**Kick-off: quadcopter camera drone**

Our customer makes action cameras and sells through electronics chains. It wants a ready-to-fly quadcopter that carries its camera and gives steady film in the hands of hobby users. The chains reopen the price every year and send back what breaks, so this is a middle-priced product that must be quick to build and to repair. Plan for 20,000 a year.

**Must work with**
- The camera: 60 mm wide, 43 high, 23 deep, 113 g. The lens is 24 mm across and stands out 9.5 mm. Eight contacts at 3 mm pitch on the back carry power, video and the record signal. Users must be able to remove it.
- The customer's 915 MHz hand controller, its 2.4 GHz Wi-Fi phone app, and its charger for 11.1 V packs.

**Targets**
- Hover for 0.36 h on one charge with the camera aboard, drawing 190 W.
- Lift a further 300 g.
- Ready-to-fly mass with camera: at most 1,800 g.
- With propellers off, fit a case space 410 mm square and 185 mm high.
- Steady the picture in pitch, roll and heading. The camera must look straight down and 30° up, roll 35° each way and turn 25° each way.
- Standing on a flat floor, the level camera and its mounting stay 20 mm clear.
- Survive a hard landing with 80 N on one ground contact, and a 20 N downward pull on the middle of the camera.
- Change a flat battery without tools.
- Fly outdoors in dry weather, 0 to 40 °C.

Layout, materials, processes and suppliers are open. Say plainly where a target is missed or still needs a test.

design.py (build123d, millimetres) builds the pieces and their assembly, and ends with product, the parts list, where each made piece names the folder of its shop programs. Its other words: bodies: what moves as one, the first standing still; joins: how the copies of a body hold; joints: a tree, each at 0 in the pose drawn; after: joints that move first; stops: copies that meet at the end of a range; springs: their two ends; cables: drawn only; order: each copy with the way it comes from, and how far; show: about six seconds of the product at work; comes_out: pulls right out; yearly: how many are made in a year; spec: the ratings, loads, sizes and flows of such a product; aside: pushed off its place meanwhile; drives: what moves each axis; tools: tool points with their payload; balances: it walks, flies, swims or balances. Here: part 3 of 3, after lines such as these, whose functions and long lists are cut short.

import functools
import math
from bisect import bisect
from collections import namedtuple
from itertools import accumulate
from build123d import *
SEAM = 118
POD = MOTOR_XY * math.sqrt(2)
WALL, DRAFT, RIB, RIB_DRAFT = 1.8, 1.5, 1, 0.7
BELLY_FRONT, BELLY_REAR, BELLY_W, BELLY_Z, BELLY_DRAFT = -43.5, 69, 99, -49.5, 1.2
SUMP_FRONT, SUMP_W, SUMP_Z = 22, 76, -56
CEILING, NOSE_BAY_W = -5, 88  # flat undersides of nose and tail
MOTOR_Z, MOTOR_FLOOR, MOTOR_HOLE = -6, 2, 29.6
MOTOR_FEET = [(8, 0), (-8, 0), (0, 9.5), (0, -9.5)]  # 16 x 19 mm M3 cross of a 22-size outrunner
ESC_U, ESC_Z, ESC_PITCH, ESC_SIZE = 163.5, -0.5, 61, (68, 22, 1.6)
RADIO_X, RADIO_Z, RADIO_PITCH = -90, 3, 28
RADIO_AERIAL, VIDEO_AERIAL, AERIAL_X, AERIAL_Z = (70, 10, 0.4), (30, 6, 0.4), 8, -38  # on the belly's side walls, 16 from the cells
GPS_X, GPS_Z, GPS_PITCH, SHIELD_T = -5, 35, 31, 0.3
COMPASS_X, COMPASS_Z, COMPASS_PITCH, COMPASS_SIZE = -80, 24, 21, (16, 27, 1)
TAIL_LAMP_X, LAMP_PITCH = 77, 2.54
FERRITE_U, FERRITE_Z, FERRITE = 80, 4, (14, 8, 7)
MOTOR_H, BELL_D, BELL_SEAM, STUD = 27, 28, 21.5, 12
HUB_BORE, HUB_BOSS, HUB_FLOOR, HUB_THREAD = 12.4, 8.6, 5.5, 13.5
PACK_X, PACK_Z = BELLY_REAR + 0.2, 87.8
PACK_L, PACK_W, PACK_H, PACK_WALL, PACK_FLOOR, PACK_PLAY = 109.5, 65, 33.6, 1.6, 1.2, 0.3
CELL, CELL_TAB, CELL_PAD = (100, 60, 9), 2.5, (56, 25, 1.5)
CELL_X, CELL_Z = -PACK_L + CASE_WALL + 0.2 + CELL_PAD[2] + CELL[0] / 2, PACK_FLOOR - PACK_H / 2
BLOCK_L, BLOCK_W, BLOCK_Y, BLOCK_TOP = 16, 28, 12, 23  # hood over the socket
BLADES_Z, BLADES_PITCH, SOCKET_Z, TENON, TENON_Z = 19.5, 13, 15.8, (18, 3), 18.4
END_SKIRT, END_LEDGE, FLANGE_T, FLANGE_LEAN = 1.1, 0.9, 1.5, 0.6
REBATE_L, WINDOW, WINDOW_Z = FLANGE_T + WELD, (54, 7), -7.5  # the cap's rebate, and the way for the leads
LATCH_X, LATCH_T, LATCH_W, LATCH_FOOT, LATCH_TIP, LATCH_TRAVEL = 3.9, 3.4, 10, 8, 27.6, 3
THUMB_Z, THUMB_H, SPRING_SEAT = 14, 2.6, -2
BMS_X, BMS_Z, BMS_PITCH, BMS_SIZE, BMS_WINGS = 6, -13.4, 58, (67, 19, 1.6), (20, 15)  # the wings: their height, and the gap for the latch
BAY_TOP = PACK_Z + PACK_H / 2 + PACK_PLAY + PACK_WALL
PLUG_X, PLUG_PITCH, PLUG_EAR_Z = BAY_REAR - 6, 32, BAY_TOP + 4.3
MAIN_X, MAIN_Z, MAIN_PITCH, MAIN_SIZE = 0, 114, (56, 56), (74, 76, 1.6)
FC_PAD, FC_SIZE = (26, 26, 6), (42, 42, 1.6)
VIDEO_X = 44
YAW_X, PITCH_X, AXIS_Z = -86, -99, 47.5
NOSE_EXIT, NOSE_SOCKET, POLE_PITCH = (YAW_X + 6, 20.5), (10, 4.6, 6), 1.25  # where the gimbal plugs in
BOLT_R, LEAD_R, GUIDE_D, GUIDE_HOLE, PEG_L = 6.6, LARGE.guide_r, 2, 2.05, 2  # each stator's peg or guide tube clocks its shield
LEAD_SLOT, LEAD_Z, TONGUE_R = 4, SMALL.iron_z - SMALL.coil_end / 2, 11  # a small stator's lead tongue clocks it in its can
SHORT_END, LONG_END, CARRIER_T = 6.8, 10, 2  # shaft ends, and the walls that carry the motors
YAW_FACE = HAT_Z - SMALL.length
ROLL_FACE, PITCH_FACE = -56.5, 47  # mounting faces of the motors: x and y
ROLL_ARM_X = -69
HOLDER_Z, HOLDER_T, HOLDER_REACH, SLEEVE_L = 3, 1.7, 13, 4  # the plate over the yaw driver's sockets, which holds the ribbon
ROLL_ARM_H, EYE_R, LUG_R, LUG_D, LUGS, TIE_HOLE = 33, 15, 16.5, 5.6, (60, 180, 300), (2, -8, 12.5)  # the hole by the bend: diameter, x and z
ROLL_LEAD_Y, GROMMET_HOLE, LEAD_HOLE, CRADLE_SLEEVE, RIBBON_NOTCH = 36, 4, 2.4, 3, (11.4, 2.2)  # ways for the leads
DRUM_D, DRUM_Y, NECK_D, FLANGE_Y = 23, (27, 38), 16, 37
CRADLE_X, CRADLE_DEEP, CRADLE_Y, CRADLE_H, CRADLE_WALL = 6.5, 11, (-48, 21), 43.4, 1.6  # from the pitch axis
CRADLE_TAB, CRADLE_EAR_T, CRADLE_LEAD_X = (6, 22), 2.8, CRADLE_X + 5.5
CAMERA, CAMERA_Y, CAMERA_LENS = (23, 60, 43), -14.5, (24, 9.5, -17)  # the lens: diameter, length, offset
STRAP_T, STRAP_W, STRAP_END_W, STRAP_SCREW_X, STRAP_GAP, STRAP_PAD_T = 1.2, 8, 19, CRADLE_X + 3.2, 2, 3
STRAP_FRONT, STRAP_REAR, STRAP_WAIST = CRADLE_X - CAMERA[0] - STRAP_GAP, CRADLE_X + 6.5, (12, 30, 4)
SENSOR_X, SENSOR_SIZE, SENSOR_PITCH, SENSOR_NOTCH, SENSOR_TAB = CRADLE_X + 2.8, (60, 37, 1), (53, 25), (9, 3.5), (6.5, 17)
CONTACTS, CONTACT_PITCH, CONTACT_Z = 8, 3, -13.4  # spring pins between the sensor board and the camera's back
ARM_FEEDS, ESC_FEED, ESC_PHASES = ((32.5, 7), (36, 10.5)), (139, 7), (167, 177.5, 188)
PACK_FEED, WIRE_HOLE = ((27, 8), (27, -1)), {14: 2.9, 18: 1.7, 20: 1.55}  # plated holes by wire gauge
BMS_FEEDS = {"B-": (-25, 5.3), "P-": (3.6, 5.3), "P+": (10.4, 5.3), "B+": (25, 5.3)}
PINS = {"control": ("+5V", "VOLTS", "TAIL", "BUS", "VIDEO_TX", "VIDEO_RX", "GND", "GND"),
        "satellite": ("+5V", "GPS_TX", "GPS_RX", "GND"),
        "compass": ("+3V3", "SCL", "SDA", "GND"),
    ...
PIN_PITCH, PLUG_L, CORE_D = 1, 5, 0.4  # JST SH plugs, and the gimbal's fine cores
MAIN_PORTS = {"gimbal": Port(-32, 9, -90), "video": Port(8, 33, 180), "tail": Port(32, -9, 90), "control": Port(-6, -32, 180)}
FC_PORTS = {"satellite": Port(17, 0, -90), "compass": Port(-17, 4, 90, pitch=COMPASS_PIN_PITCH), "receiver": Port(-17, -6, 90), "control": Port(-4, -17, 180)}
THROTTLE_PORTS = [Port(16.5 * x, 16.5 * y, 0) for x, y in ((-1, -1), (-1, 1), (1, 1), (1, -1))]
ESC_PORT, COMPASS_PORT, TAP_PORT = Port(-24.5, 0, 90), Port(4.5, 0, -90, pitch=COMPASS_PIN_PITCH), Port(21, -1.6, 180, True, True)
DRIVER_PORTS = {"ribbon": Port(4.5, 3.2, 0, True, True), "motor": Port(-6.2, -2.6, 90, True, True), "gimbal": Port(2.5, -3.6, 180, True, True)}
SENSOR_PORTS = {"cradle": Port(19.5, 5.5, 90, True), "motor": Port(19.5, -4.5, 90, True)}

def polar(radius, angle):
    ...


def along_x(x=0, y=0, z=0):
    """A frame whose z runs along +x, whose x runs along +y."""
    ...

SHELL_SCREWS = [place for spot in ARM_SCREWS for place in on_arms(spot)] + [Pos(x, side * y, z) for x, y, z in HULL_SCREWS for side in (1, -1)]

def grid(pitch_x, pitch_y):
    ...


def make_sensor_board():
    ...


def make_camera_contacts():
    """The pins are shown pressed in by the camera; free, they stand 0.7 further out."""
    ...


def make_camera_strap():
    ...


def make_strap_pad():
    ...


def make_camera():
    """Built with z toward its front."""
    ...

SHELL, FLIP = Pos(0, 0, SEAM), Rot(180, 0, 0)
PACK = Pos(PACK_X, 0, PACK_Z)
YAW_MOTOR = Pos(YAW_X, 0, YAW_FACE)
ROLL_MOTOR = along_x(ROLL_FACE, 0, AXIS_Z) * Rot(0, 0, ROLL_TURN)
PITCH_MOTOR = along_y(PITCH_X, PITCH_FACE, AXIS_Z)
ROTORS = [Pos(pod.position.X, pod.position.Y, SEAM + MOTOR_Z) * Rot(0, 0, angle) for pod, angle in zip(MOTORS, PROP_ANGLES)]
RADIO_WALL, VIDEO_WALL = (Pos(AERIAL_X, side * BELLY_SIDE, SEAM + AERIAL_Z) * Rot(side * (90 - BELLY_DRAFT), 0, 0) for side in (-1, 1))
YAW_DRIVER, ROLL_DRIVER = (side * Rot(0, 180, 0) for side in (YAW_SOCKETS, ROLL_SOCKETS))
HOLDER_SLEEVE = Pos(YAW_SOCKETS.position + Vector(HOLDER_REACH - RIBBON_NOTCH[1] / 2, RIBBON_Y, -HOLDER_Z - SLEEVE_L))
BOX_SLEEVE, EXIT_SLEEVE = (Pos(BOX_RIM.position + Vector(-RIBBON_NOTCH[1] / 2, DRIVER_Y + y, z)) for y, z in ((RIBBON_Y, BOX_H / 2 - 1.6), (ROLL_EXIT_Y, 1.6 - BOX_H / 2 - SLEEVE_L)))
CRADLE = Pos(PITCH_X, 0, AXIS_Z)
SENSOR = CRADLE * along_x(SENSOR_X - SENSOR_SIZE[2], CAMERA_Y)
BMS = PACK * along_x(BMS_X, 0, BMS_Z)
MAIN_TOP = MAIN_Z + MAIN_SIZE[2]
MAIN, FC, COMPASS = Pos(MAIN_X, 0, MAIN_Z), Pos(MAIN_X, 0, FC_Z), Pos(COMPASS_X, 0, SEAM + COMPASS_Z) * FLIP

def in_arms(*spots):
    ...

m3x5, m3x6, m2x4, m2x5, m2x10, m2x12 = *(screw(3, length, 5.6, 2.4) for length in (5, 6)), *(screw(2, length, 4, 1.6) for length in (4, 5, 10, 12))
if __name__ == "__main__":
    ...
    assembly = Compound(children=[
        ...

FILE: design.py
        SENSOR * make_sensor_board(),  # Sensor board-1
        SENSOR * Pos(0, CONTACT_Z) * FLIP * make_camera_contacts(),  # Camera contacts-1
        *[SENSOR * Pos(*spot) * FLIP * m2x4 for spot in grid(*SENSOR_PITCH)],  # Sensor board screw
        CRADLE * Pos(0, CAMERA_Y) * make_camera_strap(),  # Camera strap-1
        CRADLE * along_x(STRAP_FRONT, CAMERA_Y) * make_strap_pad(),  # Strap pad-1
        *[CRADLE * Pos(STRAP_SCREW_X, CAMERA_Y) * way * Pos(0, 0, CRADLE_H / 2 + STRAP_T) * m2x5 for way in (Rot(), FLIP)],  # Strap screw
        CRADLE * along_x(CRADLE_X, CAMERA_Y) * Rot(0, 180, 0) * make_camera(),  # Camera-1
    ])


# ---- The product

def copies(name, *numbers):
    """Names of so many copies, or of those from the first number to the second."""
    first, last = (1, *numbers)[-2:]
    return [f"{name}-{k}" for k in range(first, last + 1)]


def made(folder, material, finish, **more):
    return {"folder": folder, "material": material, "finish": finish, **more}


def bought(name, material, finish, grams, **more):
    return {"bought": name, "material": material, "finish": finish, "grams": grams, **more}


def thread(male, d, pitch, spot, z0, z1):
    return {"male": male, "d": d, "pitch": pitch, "from": [*spot, z0], "to": [*spot, z1]}


def put(names, way=(0, 0, 1), travel=30):
    return {"put": [names] if isinstance(names, str) else names, "from": list(way), "travel": travel}


def group(name, first, *steps):
    return {"group": name, "steps": [{"put": [first]}, *steps]}


def headings(points):
    """Points are (body, place) or (body, place, direction); without one, a cable heads from the point before to the one after."""
    places = [Vector(point[1]) for point in points]
    legs = [Vector(), *((b - a).normalized() for a, b in zip(places, places[1:])), Vector()]
    return [(Vector(point[2]) if len(point) > 2 else before + after).normalized() for point, before, after in zip(points, legs, legs[1:])]


def cable(d, colour, *points):
    return {"d": d, "finish": f"{colour} rubber", "through": [[point[0], [round(v, 2) for v in Vector(point[1])], [round(v, 3) for v in way]] for point, way in zip(points, headings(points))]}


def turned(origin, way):
    return (origin * Pos(*way)).position - origin.position


def path(origin, *points, body="frame"):
    """Points on one body, in the frame of origin: (x, y, z), then the direction if it matters, then the step from core to core where they lie flat."""
    return [(body, (origin * Pos(*point[:3])).position, *(turned(origin, way) for way in point[3:])) for point in points]


def loom(d, colour, origin, *points, body="frame"):
    return cable(d, colour, *path(origin, *points, body=body))


def outlet(origin, place, way, step, body="frame", straight=PLUG_L):
    """An end of a lead: the middle of its row of pins, its way out and the step from pin 1 to pin 2."""
    return path(origin, (*place, way, step), (*(Vector(place) + Vector(way) * straight), way, step), body=body)


def plug(board, thickness, port, body="frame"):
    seat = board * Pos(port.x, port.y, 0 if port.under else thickness) * Rot(0, 0, port.turn) * (FLIP if port.under else Rot())
    return outlet(seat, (0, 0, 1.5), BACK_Y if port.sideways else Z, (port.pitch, 0, 0), body)


def lead(d, colours, first, points, last, twist=0):
    """One core of each colour, from pin k of the first outlet to pin k of the last. Where no step lays them flat, they make a round bundle that twists from point to point."""
    points = [*first, *points, *((body, place, -way, step) for body, place, way, step in last[::-1])]
    count, across, rows = len(colours), first[0][3], []
    outer = count - (count > 6)
    for n, (point, way) in enumerate(zip(points, headings(points))):
        across = Vector(point[3]) if len(point) > 3 else across
        across = (across - way * across.dot(way)).normalized()
        spots = [polar(d / 2 / math.sin(math.pi / outer) * (k < outer), 180 + 360 * k / outer + n * twist) for k in range(count)]
        shifts = [Vector(point[3]) * (k - (count - 1) / 2) if len(point) > 3 else across * x + way.cross(across) * y for k, (x, y) in enumerate(spots)]
        rows.append([(point[0], Vector(point[1]) + shift, *point[2:3]) for shift in shifts])
    return [cable(d, colour, *core) for colour, core in zip(colours, zip(*rows))]


def cores(link, colour="black"):
    """A colour for each pin of a lead; the core on pin 1 is red."""
    return ["red"] + [colour] * (len(PINS[link]) - 1)


X, Y, Z, BACK_X, BACK_Y, DOWN = (1, 0, 0), (0, 1, 0), (0, 0, 1), (-1, 0, 0), (0, -1, 0), (0, 0, -1)
ROTOR_NAMES = ("front left rotor", "front right rotor", "rear right rotor", "rear left rotor")
BELLS = ("Left-hand motor bell-1", "Right-hand motor bell-1", "Left-hand motor bell-2", "Right-hand motor bell-2")
PROPS = ("Clockwise propeller-1", "Anticlockwise propeller-1", "Clockwise propeller-2", "Anticlockwise propeller-2")
CAPS = ("Black hub cap-1", "Grey hub cap-1", "Black hub cap-2", "Grey hub cap-2")
MOTOR_NAME = "brushless outrunner motor 2212, 920 KV, 11.1 V 15 A, M6 stud"
SMALL_MOTOR = "frameless brushless motor 19.4 x 8, 11.1 V, 0.012 N m at 0.32 A, peak 0.02 N m at 0.53 A, linear Hall angle sensors"
LARGE_MOTOR = "frameless brushless motor 23.4 x 10, 11.1 V, 0.02 N m at 0.32 A, peak 0.035 N m at 0.56 A, linear Hall angle sensors"
WHITE, SILVER, GREEN = "white plastic", "aluminium", "green"
# Each gimbal motor: can, shield, stator, magnet, shaft, hub and the way that its can points.
MOTOR_PARTS = [("Small motor can-1", "Small end shield-1", "Small stator-1", "Small rotor magnet-1", "Yaw shaft-1", "Yaw arm-1", Z),
               ("Small motor can-2", "Small end shield-2", "Small stator-2", "Small rotor magnet-2", "Roll shaft-1", "Roll hub-1", X),
               ("Large motor can-1", "Large end shield-1", "Large stator-1", "Large rotor magnet-1", "Pitch shaft-1", "Pitch hub-1", Y)]

def gimbal_motor_steps(k):
    can, shield, stator, magnet, shaft, _, way = MOTOR_PARTS[k]
    out = [-v for v in way]
    front, rear = ([f"Bearing outer ring-{n}", f"Bearing inner ring-{n}"] for n in (2 * k + 1, 2 * k + 2))
    return [group(f"rotor {k + 1}", shaft, put(magnet, out), put(front, out), put(rear, way)),
            group(f"motor {k + 1}", can, put(f"Wave washer-{k + 1}", out), put(stator, out), put(f"@rotor {k + 1}", out, 40), put(shield, out))]


def arm_cables(arm, throttle):
    """The supply pair is twisted, so that the compass doesn't see its current."""
    esc, (plus, minus) = ESC_Z + ESC_SIZE[2], map(Vector, ARM_FEEDS)
    feed = outlet(arm, (plus + minus) / 2 + Vector(0, 0, MAIN_TOP - SEAM), Z, minus - plus, straight=3)
    pair = path(arm, (42, 6.5, 6), (51, 2, 5.5), (60, 0, 4), *[(FERRITE_U + u, 0, 3.2) for u in (-10, 0, 10)], (99, 2, 4), (108, 5.5, 5), (117, 7.5, 6.5), (127, 6.5, 8.2))
    signal = path(arm, (33, -2, 15.5), (56, -2, 11), *[(FERRITE_U + u, 0, 6.7, X) for u in (-6, 6)], (108, -4, 8), (122, -5.5, 8.5), (133, -3, 11))
    return [*lead(2.2, ("red", "black"), feed, pair, outlet(arm, (ESC_FEED[0], 0, esc), Z, (0, -2 * ESC_FEED[1], 0), straight=3), twist=90),
            *lead(0.8, ("white", "black"), plug(FC, FC_SIZE[2], throttle), signal, plug(arm * Pos(ESC_U, 0, ESC_Z), ESC_SIZE[2], ESC_PORT)),
            *[loom(1.6, colour, arm, (u, 0, esc, Z), (u + 5, side * 2.2, 7.2, X), (197, side * 2, 6.8, X), (204.5, side * 1.8, 2), (211, side * 1.7, MOTOR_Z + 2.8, X), (POD - 8.6, side * 1.7, MOTOR_Z + 2.8, X))
              for u, side, colour in zip(ESC_PHASES, (1, -1, 0), ("red", "black", "yellow"))]]


def hull_cables():
    """The leads of the satellite module and the compass each lie in a loop, which lets the upper shell stand 100 above the lower one while they are plugged."""
    board, sump, panel = MAIN_TOP - SEAM, SUMP_Z + WALL, CEILING + WALL
    main, fc = lambda link: plug(MAIN, MAIN_SIZE[2], MAIN_PORTS[link]), lambda link: plug(FC, FC_SIZE[2], FC_PORTS[link])
    fine = lambda link, first, last, *points: lead(0.8, cores(link), first, path(SHELL, *points), last)
    poles, module = (POLE_PITCH, 0, 0), (0, PIN_PITCH, 0)
    aerial = lambda wall, sizes: ("frame", (wall * Pos(0, 0, sizes[2])).position, turned(wall, (0.8, 0, -0.6)))
    return [*[loom(3.4, colour, SHELL, (PLUG_X + 3, BLOCK_Y + side * BLADES_PITCH / 2, BAY_TOP + 5.5 - SEAM, Z), (38.5, y + 4, 10.5, (-1, -0.35, 0)), (x, y, board, DOWN)) for (x, y), side, colour in zip(PACK_FEED, (1, -1), ("red", "black"))],
            *fine("control", main("control"), fc("control"), (-5, -24, 16, Y, BACK_X)),
            *fine("satellite", outlet(SHELL, (GPS_X + 18.8, 0, GPS_Z + 1.6), X, module), fc("satellite"), (32, -3, 32), (46, -14, 25), (44, -30, 22), (26, -36, 23), (8, -27, 25), (4, -12, 25), (13, -2, 20)),
            *fine("compass", plug(COMPASS, COMPASS_SIZE[2], COMPASS_PORT), fc("compass"), (-68, 7, 12.5), (-55, 24, 17), (-36, 36, 21), (-16, 33, 24), (-8, 20, 24), (-13, 8, 19)),
            *fine("receiver", outlet(SHELL, (RADIO_X + 8.5, -4, RADIO_Z + 3), X, module), fc("receiver"), (-50, -5, 10), (-25, -6, 16, X)),
            *fine("video", outlet(SHELL, (33, 16, sump + 2.8), Y, X), main("video"), (33, 28, -51.2, Y), (33, 34.5, -47.3), (32, 39, -38), (20, 43, -10), (13, 42, 2), (10, 38, 8.5)),
            *fine("tail", outlet(SHELL, (TAIL_LAMP_X - 4, 0, 0), BACK_X, (0, LAMP_PITCH, 0), straight=3), main("tail"), (52, -7, 5), (38, -9, 9)),
            cable(1.1, "grey", *path(SHELL, (RADIO_X + 8.5, -8.5, RADIO_Z + 3, X), (-55, -22, 4), (-44, -32, 1), (-38, -41, -3), (-32, -43.5, -12), (-16, -44, -28), (AERIAL_X - 7, -44.5, AERIAL_Z)), aerial(RADIO_WALL, RADIO_AERIAL)),
            cable(1.1, "grey", *path(SHELL, (VIDEO_X - 14, 12, sump + 2.8, BACK_X), (26, 20, -50.5), (26, 31, -50), (24, 35, -46.5), (13, 39, -44.5), (1, 41, -41), (AERIAL_X - 5, 44.5, AERIAL_Z)), aerial(VIDEO_WALL, VIDEO_AERIAL)),
            *fine("gimbal", main("gimbal"), outlet(SHELL, (*NOSE_EXIT, panel + 1), Z, poles, straight=3), (-41, 11, 9), (-72, 19, 7)),
            *fine("gimbal", outlet(SHELL, (*NOSE_EXIT, panel - NOSE_SOCKET[2] - 2), DOWN, poles, straight=2), plug(YAW_DRIVER, 0, DRIVER_PORTS["gimbal"]), (-77.5, 15, -20), (-74.8, 7.5, -19.5), (-73.9, 1, -18))]


def battery_cables():
    """The heavy leads are on the tabs and the socket beforehand. They stand out through the flange's window, and are soldered from the board's open side."""
    tab, bottom, gap = CELL_X + CELL[0] / 2 + CELL_TAB / 2, CELL_Z + CELL[2] / 2, -1.6
    pad = lambda name: [(x, BMS_FEEDS[name][0], BMS_Z + BMS_FEEDS[name][1], X) for x in (FLANGE_T, BMS_X)]
    pole = lambda name, y: [(gap, y, SOCKET_Z, DOWN), (gap, BMS_FEEDS[name][0], WINDOW_Z + 4, DOWN), *pad(name)]
    taps = outlet(PACK, (tab, -2, bottom + CELL[2] / 2), X, (0, 2, 0), "battery", 1)  # from both links between the cells, and from the thermistor
    return [*[loom(*each, body="battery") for each in [
        (3, "black", PACK, (tab + 0.5, -18, bottom, (0.4, -1, 0.3)), *pad("B-")),
        (3, "red", PACK, (tab + 0.5, 19, bottom + 2 * CELL[2], Y), (tab + 1.5, BMS_FEEDS["B+"][0], WINDOW_Z + 5, DOWN), *pad("B+")),
        (3, "black", PACK, *pole("P-", BLOCK_Y - BLADES_PITCH / 2)),
        (3, "red", PACK, *pole("P+", BLOCK_Y + BLADES_PITCH / 2)),
        (2, "grey", PACK, (tab, 10, bottom, Z), (tab, 10, bottom + CELL[2], Z)),
        (2, "grey", PACK, (tab, -13, bottom + CELL[2], Z), (tab, -13, bottom + 2 * CELL[2], Z))]],
        *lead(0.8, ("blue", "yellow", "white", "white"), taps, path(PACK, (0.8, -1, WINDOW_Z), (3.7, 1, -14), (3.7, 10, -20.5), (4, 18, -22.3), body="battery"), plug(BMS, 0, TAP_PORT, "battery"))]


def gimbal_cables():
    """The round leads are threaded with their crimps bare, and their plugs are put on afterwards."""
    world, across, fine = Location(), (0, PIN_PITCH, 0), lambda link, first, last, *points: lead(CORE_D, cores(link), first, points, last)
    yaw, roll = lambda link: plug(YAW_DRIVER, 0, DRIVER_PORTS[link]), lambda link: plug(ROLL_DRIVER, 0, DRIVER_PORTS[link], "yaw")
    sensor = lambda link: plug(SENSOR, SENSOR_SIZE[2], SENSOR_PORTS[link], "pitch")
    tongue = lambda motor, body: outlet(motor, (TONGUE_R, 0, LEAD_Z), X, (0, CORE_D, 0), body, 1)
    gripped = lambda sleeve, body, *step: path(sleeve, (0, 0, SLEEVE_L, DOWN, *step), (0, 0, 0, DOWN, *step), body=body)
    turn = lambda start, end: [("roll" if k < 4 else "pitch", (PITCH_X + x, start + (end - start) * k / 7, AXIS_Z + z), (-z, 0, x))  # a loose turn under the pitch cover
                               for k in range(1, 8) for x, z in [polar(EYE_R - 3, 45 * k)]]
    drum = lambda side: path(CRADLE, *[(x, y, side * 0.55, BACK_Y) for x, y in ((LEAD_R, DRUM_Y[1]), (LEAD_R, DRUM_Y[0]), (CRADLE_LEAD_X, CRADLE_Y[1]), (CRADLE_LEAD_X, CRADLE_Y[1] - 3))], body="pitch")
    slack = lambda side: path(SENSOR, *[(x, side * y, z) for x, y, z in ((27, 1.2, 5.6), (8, 2, 6), (2, 6, 6), (8, 10, 6), (22, 8.5, 6), (28, 6.5, 4))], body="pitch")  # lets the board be plugged outside the cradle
    bow = [*path(world, (-55, -9.5, 88.5, (-0.6, -0.6, -0.5), across)),  # slack for the yaw axis to reach both stops
           *path(world, (-66, -19, 85, (-0.6, -0.7, -0.4), (-0.3, 0.9, -0.3)), (-71, -28, 78, (0, -0.5, -1), across), (-64, -31, 72, (1, 0, -0.4), across), (-53, -30, 69, (1, 0, -0.6), across), body="yaw")]
    to_pitch = [*path(world, (-55, -14, AXIS_Z - 19), body="yaw"),
                *path(world, (-62, 17, AXIS_Z - 19), (-63, 36, AXIS_Z - 17), (-62, 39, AXIS_Z - 6),  # slack for the roll axis to reach both stops
                      *[(ROLL_ARM_X + x, ROLL_LEAD_Y, AXIS_Z, BACK_X) for x in (1, -3)], (PITCH_X + EYE_R, PITCH_FACE - 5, AXIS_Z, BACK_X), body="roll")]
    return [*lead(0.9, ["grey"] * len(PINS["ribbon"]), yaw("ribbon"), [*gripped(HOLDER_SLEEVE, "frame", BACK_Y), *[(*point[:3], -point[3]) for point in bow], *gripped(BOX_SLEEVE, "yaw", BACK_Y)], roll("ribbon")),
            *fine("motor", tongue(YAW_MOTOR, "frame"), yaw("motor"), *path(world, (-71, 6, 94), (-68, 14, 97), (-66, 14.3, 100))),
            *fine("motor", tongue(ROLL_MOTOR, "yaw"), roll("motor")),
            *fine("cradle", roll("gimbal"), sensor("cradle"), *gripped(EXIT_SLEEVE, "yaw"), *to_pitch, *turn(PITCH_FACE - 5, DRUM_Y[1] + 1.6), *drum(1), *slack(1)),
            *fine("motor", outlet(PITCH_MOTOR, (LEAD_R, 0, -CARRIER_T), DOWN, (0.15, 0, 0), "roll", 0.8), sensor("motor"), *turn(PITCH_FACE - 3, DRUM_Y[1] + 3.5), *drum(-1), *slack(-1))]


product = {
    "name": "Toruk camera quadcopter with three-axis gimbal",
    "yearly": 20000,
    "balances": True,
    "pieces": {
        "Lower shell": made("lower_shell", "PC-ABS", WHITE),
        "Upper shell": made("upper_shell", "PC-ABS", WHITE),
        "Leg": made("leg", "PC", WHITE),
        "Foot pad": made("foot_pad", "rubber EPDM", "light grey rubber"),
        "Arm lens": made("arm_lens", "PC", "clear"),
        "Clockwise propeller": made("clockwise_propeller", "PA6-GF30", WHITE, threads=[thread(False, 6, 1, (0, 0), 0, HUB_THREAD)]),  # the thread is left-hand
        "Anticlockwise propeller": made("anticlockwise_propeller", "PA6-GF30", WHITE, threads=[thread(False, 6, 1, (0, 0), 0, HUB_THREAD)]),
        "Black hub cap": made("hub_cap", "ASA", "black plastic"),
        "Grey hub cap": made("hub_cap", "ASA", "light grey plastic"),
        "Battery bay": made("battery_bay", "PC-ABS V0", "grey plastic"),
        "Battery tray": made("battery_tray", "PC-ABS V0", WHITE),
        "Battery lid": made("battery_lid", "PC-ABS V0", WHITE),
        "Battery cap": made("battery_cap", "PC-ABS V0", WHITE),
        "Cell pad": made("cell_pad", "foam", "black foam"),
        "Battery latch": made("battery_latch", "acetal (POM)", WHITE),
        "Latch spring": made("latch_spring", "stainless steel 304", "stainless steel"),
        "Main board": made("main_board", "FR4", GREEN),
        "Flight controller": made("flight_controller", "FR4", GREEN),
        "Speed controller": made("speed_controller", "FR4", GREEN),
        "Compass board": made("compass_board", "FR4", GREEN),
        "Battery board": made("battery_board", "FR4", GREEN),
        "Gimbal driver board": made("gimbal_driver", "FR4", "black"),
        "Sensor board": made("sensor_board", "FR4", "black"),
        "Damping pad": made("controller_pad", "foam", "dark grey foam"),
        "Satellite shield": made("satellite_shield", "copper", "copper"),
        "Upper damper plate": made("upper_plate", "aluminium 5052-H32", SILVER),
        "Lower damper plate": made("lower_plate", "aluminium 5052-H32", SILVER),
        "Damper ball": made("damper_ball", "silicone", "#28307c rubber"),
        "Damper pin": made("damper_pin", "PA6", "black plastic", set=True),
        "Damper washer": made("damper_washer", "PA6", "black plastic"),
        "Small motor can": made("small_can", "aluminium 6061-T6", SILVER),
        "Large motor can": made("large_can", "aluminium 6061-T6", SILVER),
        "Small end shield": made("small_shield", "aluminium 6061-T6", SILVER),
        "Large end shield": made("large_shield", "aluminium 6061-T6", SILVER),
        "Yaw shaft": made("yaw_shaft", "stainless steel 420", "stainless steel"),
        "Roll shaft": made("roll_shaft", "stainless steel 420", "stainless steel"),
        "Pitch shaft": made("pitch_shaft", "stainless steel 420", "stainless steel"),
        "Roll hub": made("roll_hub", "aluminium 6061-T6", SILVER),
        "Pitch hub": made("pitch_hub", "aluminium 6061-T6", SILVER),
        "Yaw arm": made("yaw_arm", "aluminium A380", "silver paint"),
        "Driver cover": made("box_cover", "ABS", "#a8aaad plastic"),
        "Ribbon holder": made("ribbon_holder", "ABS", "black plastic"),
        "Roll arm": made("roll_arm", "aluminium 5052-H32", SILVER),
        "Pitch cover": made("pitch_cover", "ABS", "#a8aaad plastic"),
        "Cradle": made("cradle", "aluminium A380", "silver paint"),
        "Balance weight": made("balance_weight", "brass C360", "brass"),
        "Camera strap": made("camera_strap", "aluminium 5052-H32", "black anodised"),
        "Strap pad": made("strap_pad", "foam", "black foam"),
        "Motor base": bought(MOTOR_NAME, "aluminium", SILVER, 5, threads=[thread(False, 3, 0.5, foot, 0, 3.5) for foot in MOTOR_FEET]),
        "Motor stator": bought(MOTOR_NAME, "copper on silicon steel", "copper", 23),
        "Motor bearing": bought(MOTOR_NAME, "steel", "steel", 1),
        "Left-hand motor bell": bought(MOTOR_NAME, "aluminium and steel", SILVER, 23, threads=[thread(True, 6, 1, (0, 0), MOTOR_H, MOTOR_H + STUD)]),  # the thread is left-hand
        "Right-hand motor bell": bought(MOTOR_NAME, "aluminium and steel", SILVER, 23, threads=[thread(True, 6, 1, (0, 0), MOTOR_H, MOTOR_H + STUD)]),
        "Small stator": bought(SMALL_MOTOR, "copper on silicon steel", "copper", 8.5),
        "Small rotor magnet": bought(SMALL_MOTOR, "NdFeB on an aluminium hub", "nickel", 4),
        "Large stator": bought(LARGE_MOTOR, "copper on silicon steel", "copper", 16),
        "Large rotor magnet": bought(LARGE_MOTOR, "NdFeB on an aluminium hub", "nickel", 7.3),
        **{f"Bearing {name} ring": bought("ball bearing MR84ZZ, 4 x 8 x 3", "steel", "steel", 0.3) for name in ("outer", "inner")},
        "Wave washer": bought("wave spring washer 7.9 x 6.4 x 0.1, free height 1, 5 N at 0.5", "spring steel", "steel", 0.013, flexible=True),
        "Cell": bought("lithium polymer pouch cell 3.7 V 6800 mAh 10C, 9 x 60 x 100, with thermistor", "lithium polymer", SILVER, 122),
        "Battery socket": bought("blade battery socket, 2 poles, 60 A", "PA6-GF30 V0", "black plastic", 4),
        "Battery plug": bought("blade battery plug, 2 poles, 60 A", "PA6-GF30 V0", "black plastic", 5),
        "Gimbal socket": bought("snap-in panel socket, 6 poles at 1.25 mm, keyed, 1 A a pole", "PA6 V0", WHITE, 0.3),
        "Gimbal plug": bought("crimp plug, 6 poles at 1.25 mm, keyed, with friction lock, 1 A a pole", "PA6 V0", WHITE, 0.2),
        **{f"Battery {name}": {"bought": "tact_switch 6x6x9.5-smd"} for name in ("switch", "button")},
        "Satellite module": bought("GPS and GLONASS receiver module 38 x 38 with 25 mm patch aerial, 5 V 0.3 W", "FR4", "#c9b79a plastic", 16),
        "Receiver": bought("915 MHz radio receiver module, 5 V 0.4 W", "FR4", "tin", 6),
        "Video module": bought("2.4 GHz Wi-Fi video module, 5 V 1.5 W", "FR4", "tin", 12),
        "Radio aerial": bought("915 MHz flexible aerial 70 x 10, self-adhesive, with coaxial lead", "copper on polyimide", "black", 0.8),
        "Video aerial": bought("2.4 GHz flexible aerial 30 x 6, self-adhesive, with coaxial lead", "copper on polyimide", "black", 0.4),
        "Grommet": bought("rubber grommet for a 4 mm hole in 2 mm sheet", "rubber", "black rubber", 0.05),
        "Lead sleeve": bought("heat-shrink sleeve 2.4, cut to length", "polyolefin", "black plastic", 0.01),
        "Cradle sleeve": bought("insulating sleeve 3 x 2.4, cut to length", "PVC", "black plastic", 0.01),
        "Ribbon sleeve": bought("heat-shrink sleeve 9.5, cut to length", "polyolefin", "black plastic", 0.04),
        "Ferrite ring": bought("ferrite ring core 14 x 8 x 7", "ferrite", "dark grey", 3.5),
        "Tail lamp": {"bought": "LED 5", "finish": "red plastic"},
        "Camera": bought("action camera 60 x 43 x 23 with its own cell and 8 rear contacts, 5 V 2 W", "PC", "black plastic", 113),
        "Camera contacts": bought("spring pin block, 8 poles at 3 mm, 1 A, free height 2.5, 0.35 N a pin at 1.8", "gold-plated brass in LCP", "brass", 0.3),
        "Board spacer": bought("round spacer M2 x 3, bore 2.2, outside 4, nylon", "PA6", WHITE, 0.03),
        "Insert": {"bought": "INSERT M3x4"},
        "Stop pin": {"bought": "ISO2338 2x6"},
        # All machine screws and set screws come with a thread-locking patch
        "Set screw": {"bought": "ISO4026 M2x4"},
        "Leg screw": {"bought": "TAPPING 2.9x9.5"},
        "Motor screw": {"bought": "ISO7045 M3x5"},
        "Gimbal screw": {"bought": "ISO7045 M3x6"},
        "Yaw stop screw": {"bought": "ISO4762 M1.6x3"},
        "Sensor board screw": {"bought": "ISO7045 M2x4"},
        "Driver screw": {"bought": "ISO7045 M2x12"},
        "Driver nut": {"bought": "ISO4032 M2"},
        **{f"{name} screw": {"bought": "TAPPING 2.2x6.5"} for name in ("Shell", "Controller", "Bay", "Plug", "Main board", "Receiver", "Satellite", "Battery board")},
        "Compass screw": {"bought": "TAPPING 2.2x6.5", "material": "brass", "finish": "brass"},  # not magnetic
        **{f"{name} screw": {"bought": "ISO7045 M2x5"} for name in ("Yaw motor", "Strap")},
        **{f"{name} screw": {"bought": "ISO7045 M2x10", "finish": "blackened steel"} for name in ("Driver cover", "Pitch cover")},
        **{f"{name} screw": {"bought": "ISO4762 M1.6x5"} for name in ("Roll motor", "Pitch motor")},
        "Roll arm screw": {"bought": "ISO10642 M2x5"},
        "Cradle screw": {"bought": "ISO10642 M2x6"},
    },
    "bodies": {
        "frame": ["Lower shell-1"],
        **{name: list(parts) for name, *parts in zip(ROTOR_NAMES, BELLS, PROPS, CAPS)},
        "yaw": ["Yaw arm-1", "Yaw shaft-1", "Small rotor magnet-1", *copies("Bearing inner ring", 2), "Set screw-1", "Stop pin-1", "Small motor can-2", "Wave washer-2", "Small end shield-2", "Small stator-2",
                *copies("Bearing outer ring", 3, 4), *copies("Roll motor screw", 3), "Gimbal driver board-2", "Ribbon sleeve-2", "Lead sleeve-1", "Driver cover-1", *copies("Driver cover screw", 2)],
        "roll": ["Roll arm-1", "Roll hub-1", "Roll shaft-1", "Small rotor magnet-2", *copies("Bearing inner ring", 3, 4), "Set screw-2", "Stop pin-2", *copies("Roll arm screw", 3), "Large motor can-1",
                 "Large end shield-1", "Large stator-1", *copies("Bearing outer ring", 5, 6), *copies("Pitch motor screw", 3), "Pitch cover-1", *copies("Pitch cover screw", 3), "Grommet-1", "Wave washer-3"],
        "pitch": ["Cradle-1", "Pitch hub-1", "Pitch shaft-1", "Large rotor magnet-1", *copies("Bearing inner ring", 5, 6), "Set screw-3", "Stop pin-3", *copies("Cradle screw", 3), "Cradle sleeve-1", *copies("Balance weight", 3),
                  "Sensor board-1", "Camera contacts-1", *copies("Sensor board screw", 4), "Camera strap-1", "Strap pad-1", *copies("Strap screw", 2), "Camera-1"],
        "battery": ["Battery tray-1", "Battery lid-1", "Battery cap-1", *copies("Cell", 3), "Cell pad-1", "Battery socket-1", "Battery board-1", *copies("Battery board screw", 2), "Battery switch-1", "Battery button-1", "Latch spring-1"],
        "latch": ["Battery latch-1"],
    },
    "joins": [
        *[[name, "Lower shell-1", "press"] for name in copies("Insert", 4)],  # knurled, and set hot
        *[[pad, leg, "glue"] for pad, leg in zip(copies("Foot pad", 4), copies("Leg", 4))],
        *[[name, "Lower shell-1", "glue"] for name in copies("Ferrite ring", 4)],
        *[[cap, prop, "glue"] for cap, prop in zip(CAPS, PROPS)],
        ["Gimbal socket-1", "Lower shell-1", "snap"], ["Gimbal plug-1", "Gimbal socket-1", "press"],  # the plug has a friction lock
        ["Damping pad-1", "Main board-1", "glue"], ["Flight controller-1", "Damping pad-1", "glue"],
        *[[name, "Lower shell-1", "glue"] for name in ("Video module-1", "Video aerial-1", "Radio aerial-1")],
        ["Cell-1", "Battery tray-1", "glue"], ["Cell-2", "Cell-1", "glue"], ["Cell-3", "Cell-2", "glue"], ["Cell pad-1", "Battery tray-1", "glue"], ["Battery socket-1", "Battery tray-1", "glue"],
        ["Battery lid-1", "Battery tray-1", "weld"], ["Battery cap-1", "Battery tray-1", "weld"],  # ultrasonic
        ["Battery switch-1", "Battery board-1", "solder"], ["Camera contacts-1", "Sensor board-1", "solder"],
        *[[ball, plate, "snap"] for ball in copies("Damper ball", 4) for plate in ("Upper damper plate-1", "Lower damper plate-1")],
        *[[pin, washer, "stake"] for washer, pin in zip(copies("Damper washer", 4), copies("Damper pin", 4))],
        *[join for k, (can, shield, stator, magnet, shaft, hub, _) in enumerate(MOTOR_PARTS) for join in (
            [shield, can, "glue"], [stator, can, "glue"], [magnet, shaft, "glue"], [f"Stop pin-{k + 1}", hub, "glue"],
            [f"Bearing outer ring-{2 * k + 1}", shield, "glue"], [f"Bearing inner ring-{2 * k + 1}", shaft, "press"], [f"Bearing inner ring-{2 * k + 2}", shaft, "press"])],
        ["Grommet-1", "Roll arm-1", "snap"], ["Cradle sleeve-1", "Cradle-1", "glue"], ["Ribbon sleeve-1", "Ribbon holder-1", "glue"], ["Ribbon sleeve-2", "Yaw arm-1", "glue"], ["Lead sleeve-1", "Yaw arm-1", "glue"],
        *[[name, "Cradle-1", "glue"] for name in copies("Balance weight", 3)], ["Strap pad-1", "Camera strap-1", "glue"],
    ],
    "joints": [
        *[{"name": name, "type": "hinge", "on": "frame", "moves": name, "at": list(place.position), "axis": Z} for name, place in zip(ROTOR_NAMES, ROTORS)],
        # Each axis has its whole range. With yaw or pitch far over, the controller keeps roll within 20 degrees, short of the dampers and the yaw arm
        {"name": "yaw", "type": "hinge", "on": "frame", "moves": "yaw", "at": [YAW_X, 0, YAW_FACE], "axis": Z, "range": [-30, 30]},
        {"name": "roll", "type": "hinge", "on": "yaw", "moves": "roll", "at": [ROLL_FACE, 0, AXIS_Z], "axis": X, "range": [-40, 40]},
        {"name": "pitch", "type": "hinge", "on": "roll", "moves": "pitch", "at": [PITCH_X, PITCH_FACE, AXIS_Z], "axis": Y, "range": [-90, 35]},
        {"name": "battery", "type": "slide", "on": "frame", "moves": "battery", "at": [PACK_X, 0, PACK_Z], "axis": X, "range": [0, PACK_L + 15], "comes_out": True, "after": {"latch": -LATCH_TRAVEL}},
        {"name": "latch", "type": "slide", "on": "battery", "moves": "latch", "at": [PACK_X + LATCH_X, 0, PACK_Z + THUMB_Z], "axis": Z, "range": [-LATCH_TRAVEL, 0]},
    ],
    "stops": [{"joint": "battery", "at": 0, "between": ["Battery cap-1", "Lower shell-1"]},
              *[{"joint": "latch", "at": end, "between": ["Battery latch-1", "Battery cap-1"]} for end in (-LATCH_TRAVEL, 0)]],
    "springs": [{"copy": "Latch spring-1", "from": ["battery", [PACK_X + LATCH_X, 0, PACK_Z + SPRING_SEAT]], "to": ["latch", [PACK_X + LATCH_X, 0, PACK_Z + LATCH_FOOT]]}],
    # Rotors: 920 rpm/V gives 0.0104 N m/A, so 0.10 N m at 10 A and 0.15 at 15 A; 8,000 rpm under load.
    # Gimbal: rated at 6 kPa in the air gap and 1.9 W in the winding. Each axis finds its Hall sensors' zero at its stops.
    "drives": [*[{"joint": name, "by": [f"Motor stator-{k + 1}", bell], "rated": 0.1, "peak": 0.15, "speed": 48000} for k, (name, bell) in enumerate(zip(ROTOR_NAMES, BELLS))],
               *[{"joint": name, "by": list(parts[2:4]), "rated": rated, "peak": peak, "speed": 90}
                 for (name, rated, peak), parts in zip((("yaw", 0.012, 0.02), ("roll", 0.012, 0.02), ("pitch", 0.02, 0.035)), MOTOR_PARTS)]],
    "tools": [{"on": "Cradle-1", "at": [PITCH_X + CRADLE_X - CAMERA[0] / 2, CAMERA_Y, AXIS_Z], "payload_kg": 0.113},
              {"on": "Lower shell-1", "at": [0, 0, SEAM + BELLY_Z], "payload_kg": 0.3}],
    # Pack rail, 11.1 V, 17 A in hover, 52 A peak: cells > battery board (2 x 40 A fuses, protection, a thermistor on the cells and one on the board; its button wakes it, and cuts everything) > socket > plug > 14 AWG pair > main board.
    #   Main board > twisted 18 AWG pair through a ferrite > each speed controller (16 A, with the arm's lights) > three phase wires > its motor (12.5 A at full throttle, 15 A while speeding up).
    #   Main board (2 A fuse) > gimbal socket and plug (two poles each way; 0.8 A rated, 1.7 A peak) > yaw driver > ribbon > roll driver > roll lead > sensor board. From each of these boards 7 cores go to its motor and Hall sensors (0.6 A).
    #   Sensor board > spring pins > camera: 5 V, video, and the line that starts it recording.
    # 5 V rail, 2 A, from the main board's converter: flight controller, video module and tail lamp; through the flight controller, satellite module and receiver.
    # 3.3 V, 0.2 A, on the flight controller: processor, inertial sensor, barometer and compass. A plugged pair takes the throttle to each speed controller, which stops when it fails.
    "cables": [*[each for arm, port in zip(in_arms((0, 0)), THROTTLE_PORTS) for each in arm_cables(arm, port)], *hull_cables(), *battery_cables(), *gimbal_cables()],
    "order": [
        group("top", "Upper shell-1", put("Satellite module-1", DOWN, 50), put("Satellite shield-1", DOWN, 50), put(copies("Satellite screw", 4), DOWN, 50),
              put("Compass board-1", DOWN, 50), put(copies("Compass screw", 2), DOWN, 50)),
        *gimbal_motor_steps(0), *gimbal_motor_steps(1), *gimbal_motor_steps(2),
        # The yaw driver's three leads are plugged before it goes under the hat; the ribbon's other end hangs free until the head is on.
        group("holder", "Ribbon holder-1", put("Ribbon sleeve-1", X, 10)),
        group("gimbal base", "Lower damper plate-1", put("@motor 1", DOWN), put(copies("Yaw motor screw", 3)), put(copies("Yaw stop screw", 2), DOWN),
              put(copies("Board spacer", 2), DOWN), put("Gimbal driver board-1", DOWN), put("@holder", DOWN), put(copies("Driver screw", 2), DOWN), put(copies("Driver nut", 2)),
              put(copies("Damper ball", 4)), put("Upper damper plate-1"), put(copies("Damper pin", 4), DOWN), put(copies("Damper washer", 4))),
        group("roll output", "Roll hub-1", put("Stop pin-2", X)),
        group("pitch output", "Pitch hub-1", put("Stop pin-3", Y)),
        group("cradle", "Cradle-1", put("Cradle sleeve-1", Y), *[put(name, BACK_X) for name in copies("Balance weight", 3)]),
        group("sensor", "Sensor board-1", put("Camera contacts-1", BACK_X)),
        group("gimbal", "Yaw arm-1", put("Stop pin-1"), put("@motor 2", X, 40), put(copies("Roll motor screw", 3), BACK_X), put("Gimbal driver board-2", X), put("Lead sleeve-1", X),
              put("@roll output", BACK_X), put("Set screw-2", Y), put("Roll arm-1", BACK_X), put(copies("Roll arm screw", 3), BACK_X), put("Grommet-1", BACK_X, 10),
              put("@motor 3", Y), put(copies("Pitch motor screw", 3), BACK_Y), put("@pitch output", BACK_Y), put("Set screw-3", BACK_X), put("Pitch cover-1", BACK_Y),
              put(copies("Pitch cover screw", 3), BACK_Y), put("@cradle", BACK_Y), put(copies("Cradle screw", 3), BACK_Y), put("@sensor", BACK_X), put(copies("Sensor board screw", 4), BACK_X)),
        group("strap", "Camera strap-1", put("Strap pad-1", X, 40)),
        group("camera head", "@gimbal", put("Camera-1", BACK_X, 40), put("@strap", BACK_X, 50), put("Strap screw-1"), put("Strap screw-2", DOWN)),
        # Motors, speed controllers and main board are soldered together on the bench, with the ferrites on their pairs, and are laid in as one harness.
        group("aircraft", "Lower shell-1",
              put(copies("Insert", 4), DOWN), put(copies("Arm lens", 4)),
              put(["Video module-1", "Video aerial-1", "Radio aerial-1"], Z, 80), put("Gimbal socket-1"), put("Receiver-1"), put(copies("Receiver screw", 2)),
              put("Battery bay-1", Z, 70), put(copies("Bay screw", 4), Z, 70), put("Battery plug-1"), put(copies("Plug screw", 2)),
              *[put([f"Motor base-{k + 1}", f"Motor stator-{k + 1}", *copies("Motor bearing", 2 * k + 1, 2 * k + 2), bell]) for k, bell in enumerate(BELLS)],
              put(copies("Motor screw", 16), DOWN), put(copies("Ferrite ring", 4)), put(copies("Speed controller", 4)), put(copies("Controller screw", 8)),
              put("Main board-1"), put(copies("Main board screw", 4)), put("Damping pad-1"), put("Flight controller-1"), put("Tail lamp-1"),
              put("@top", Z, 50), put(copies("Shell screw", len(SHELL_SCREWS)), DOWN, 70),
              put(copies("Leg", 4), DOWN), put(copies("Leg screw", 8), DOWN), put(copies("Foot pad", 4), DOWN),
              put("@gimbal base", DOWN, 60), put(copies("Gimbal screw", 4), DOWN), put("Gimbal plug-1", DOWN), put("@camera head", DOWN, 40), put("Set screw-1", BACK_X),
              put("Ribbon sleeve-2", X, 5), put("Driver cover-1", X), put(copies("Driver cover screw", 2), X), put(list(PROPS)), put(list(CAPS))),
        # The pack is wired with lid and cap off; no lead goes to either.
        group("pack board", "Battery board-1", put(["Battery switch-1", "Battery button-1"], X)),
        group("pack cap", "Battery cap-1", put("Battery latch-1", BACK_X), put("Latch spring-1", BACK_X)),
        {"put": ["Battery tray-1"]}, *[put(name, Z, 40) for name in ("Cell pad-1", *copies("Cell", 3))], put("Battery socket-1", BACK_X, 10),
        put("@pack board", X), put(copies("Battery board screw", 2), X), put("Battery lid-1"), put("@pack cap", X),
        {**put("@aircraft", BACK_X, PACK_L + 25), "aside": {"Battery latch-1": [0, 0, -LATCH_TRAVEL]}},
    ],
    "show": [
        {"move": {**{name: (-1) ** (k + 1) * 720 * (step + 1) for k, name in enumerate(ROTOR_NAMES)}, **move}, "seconds": 1.2, "steady": True}
        for step, move in enumerate([{"yaw": 30, "pitch": 20}, {"yaw": -30, "pitch": -35}, {"yaw": 0, "pitch": -90}, {"pitch": 0, "roll": 30}, {"roll": -30}, {"roll": 0}])
    ],
    # Loads: a rotor's full thrust, a hard landing on one foot, and a hand on the camera.
    "spec": {"grams": 1570, "volts": 11.1, "watts": 190, "run_hours": 0.36,
             "loads": [{"on": "Motor base-1", "newtons": 8.5, "way": Z}, {"on": "Foot pad-1", "newtons": 80, "way": Z}, {"on": "Cradle-1", "newtons": 20, "way": DOWN}]},
}
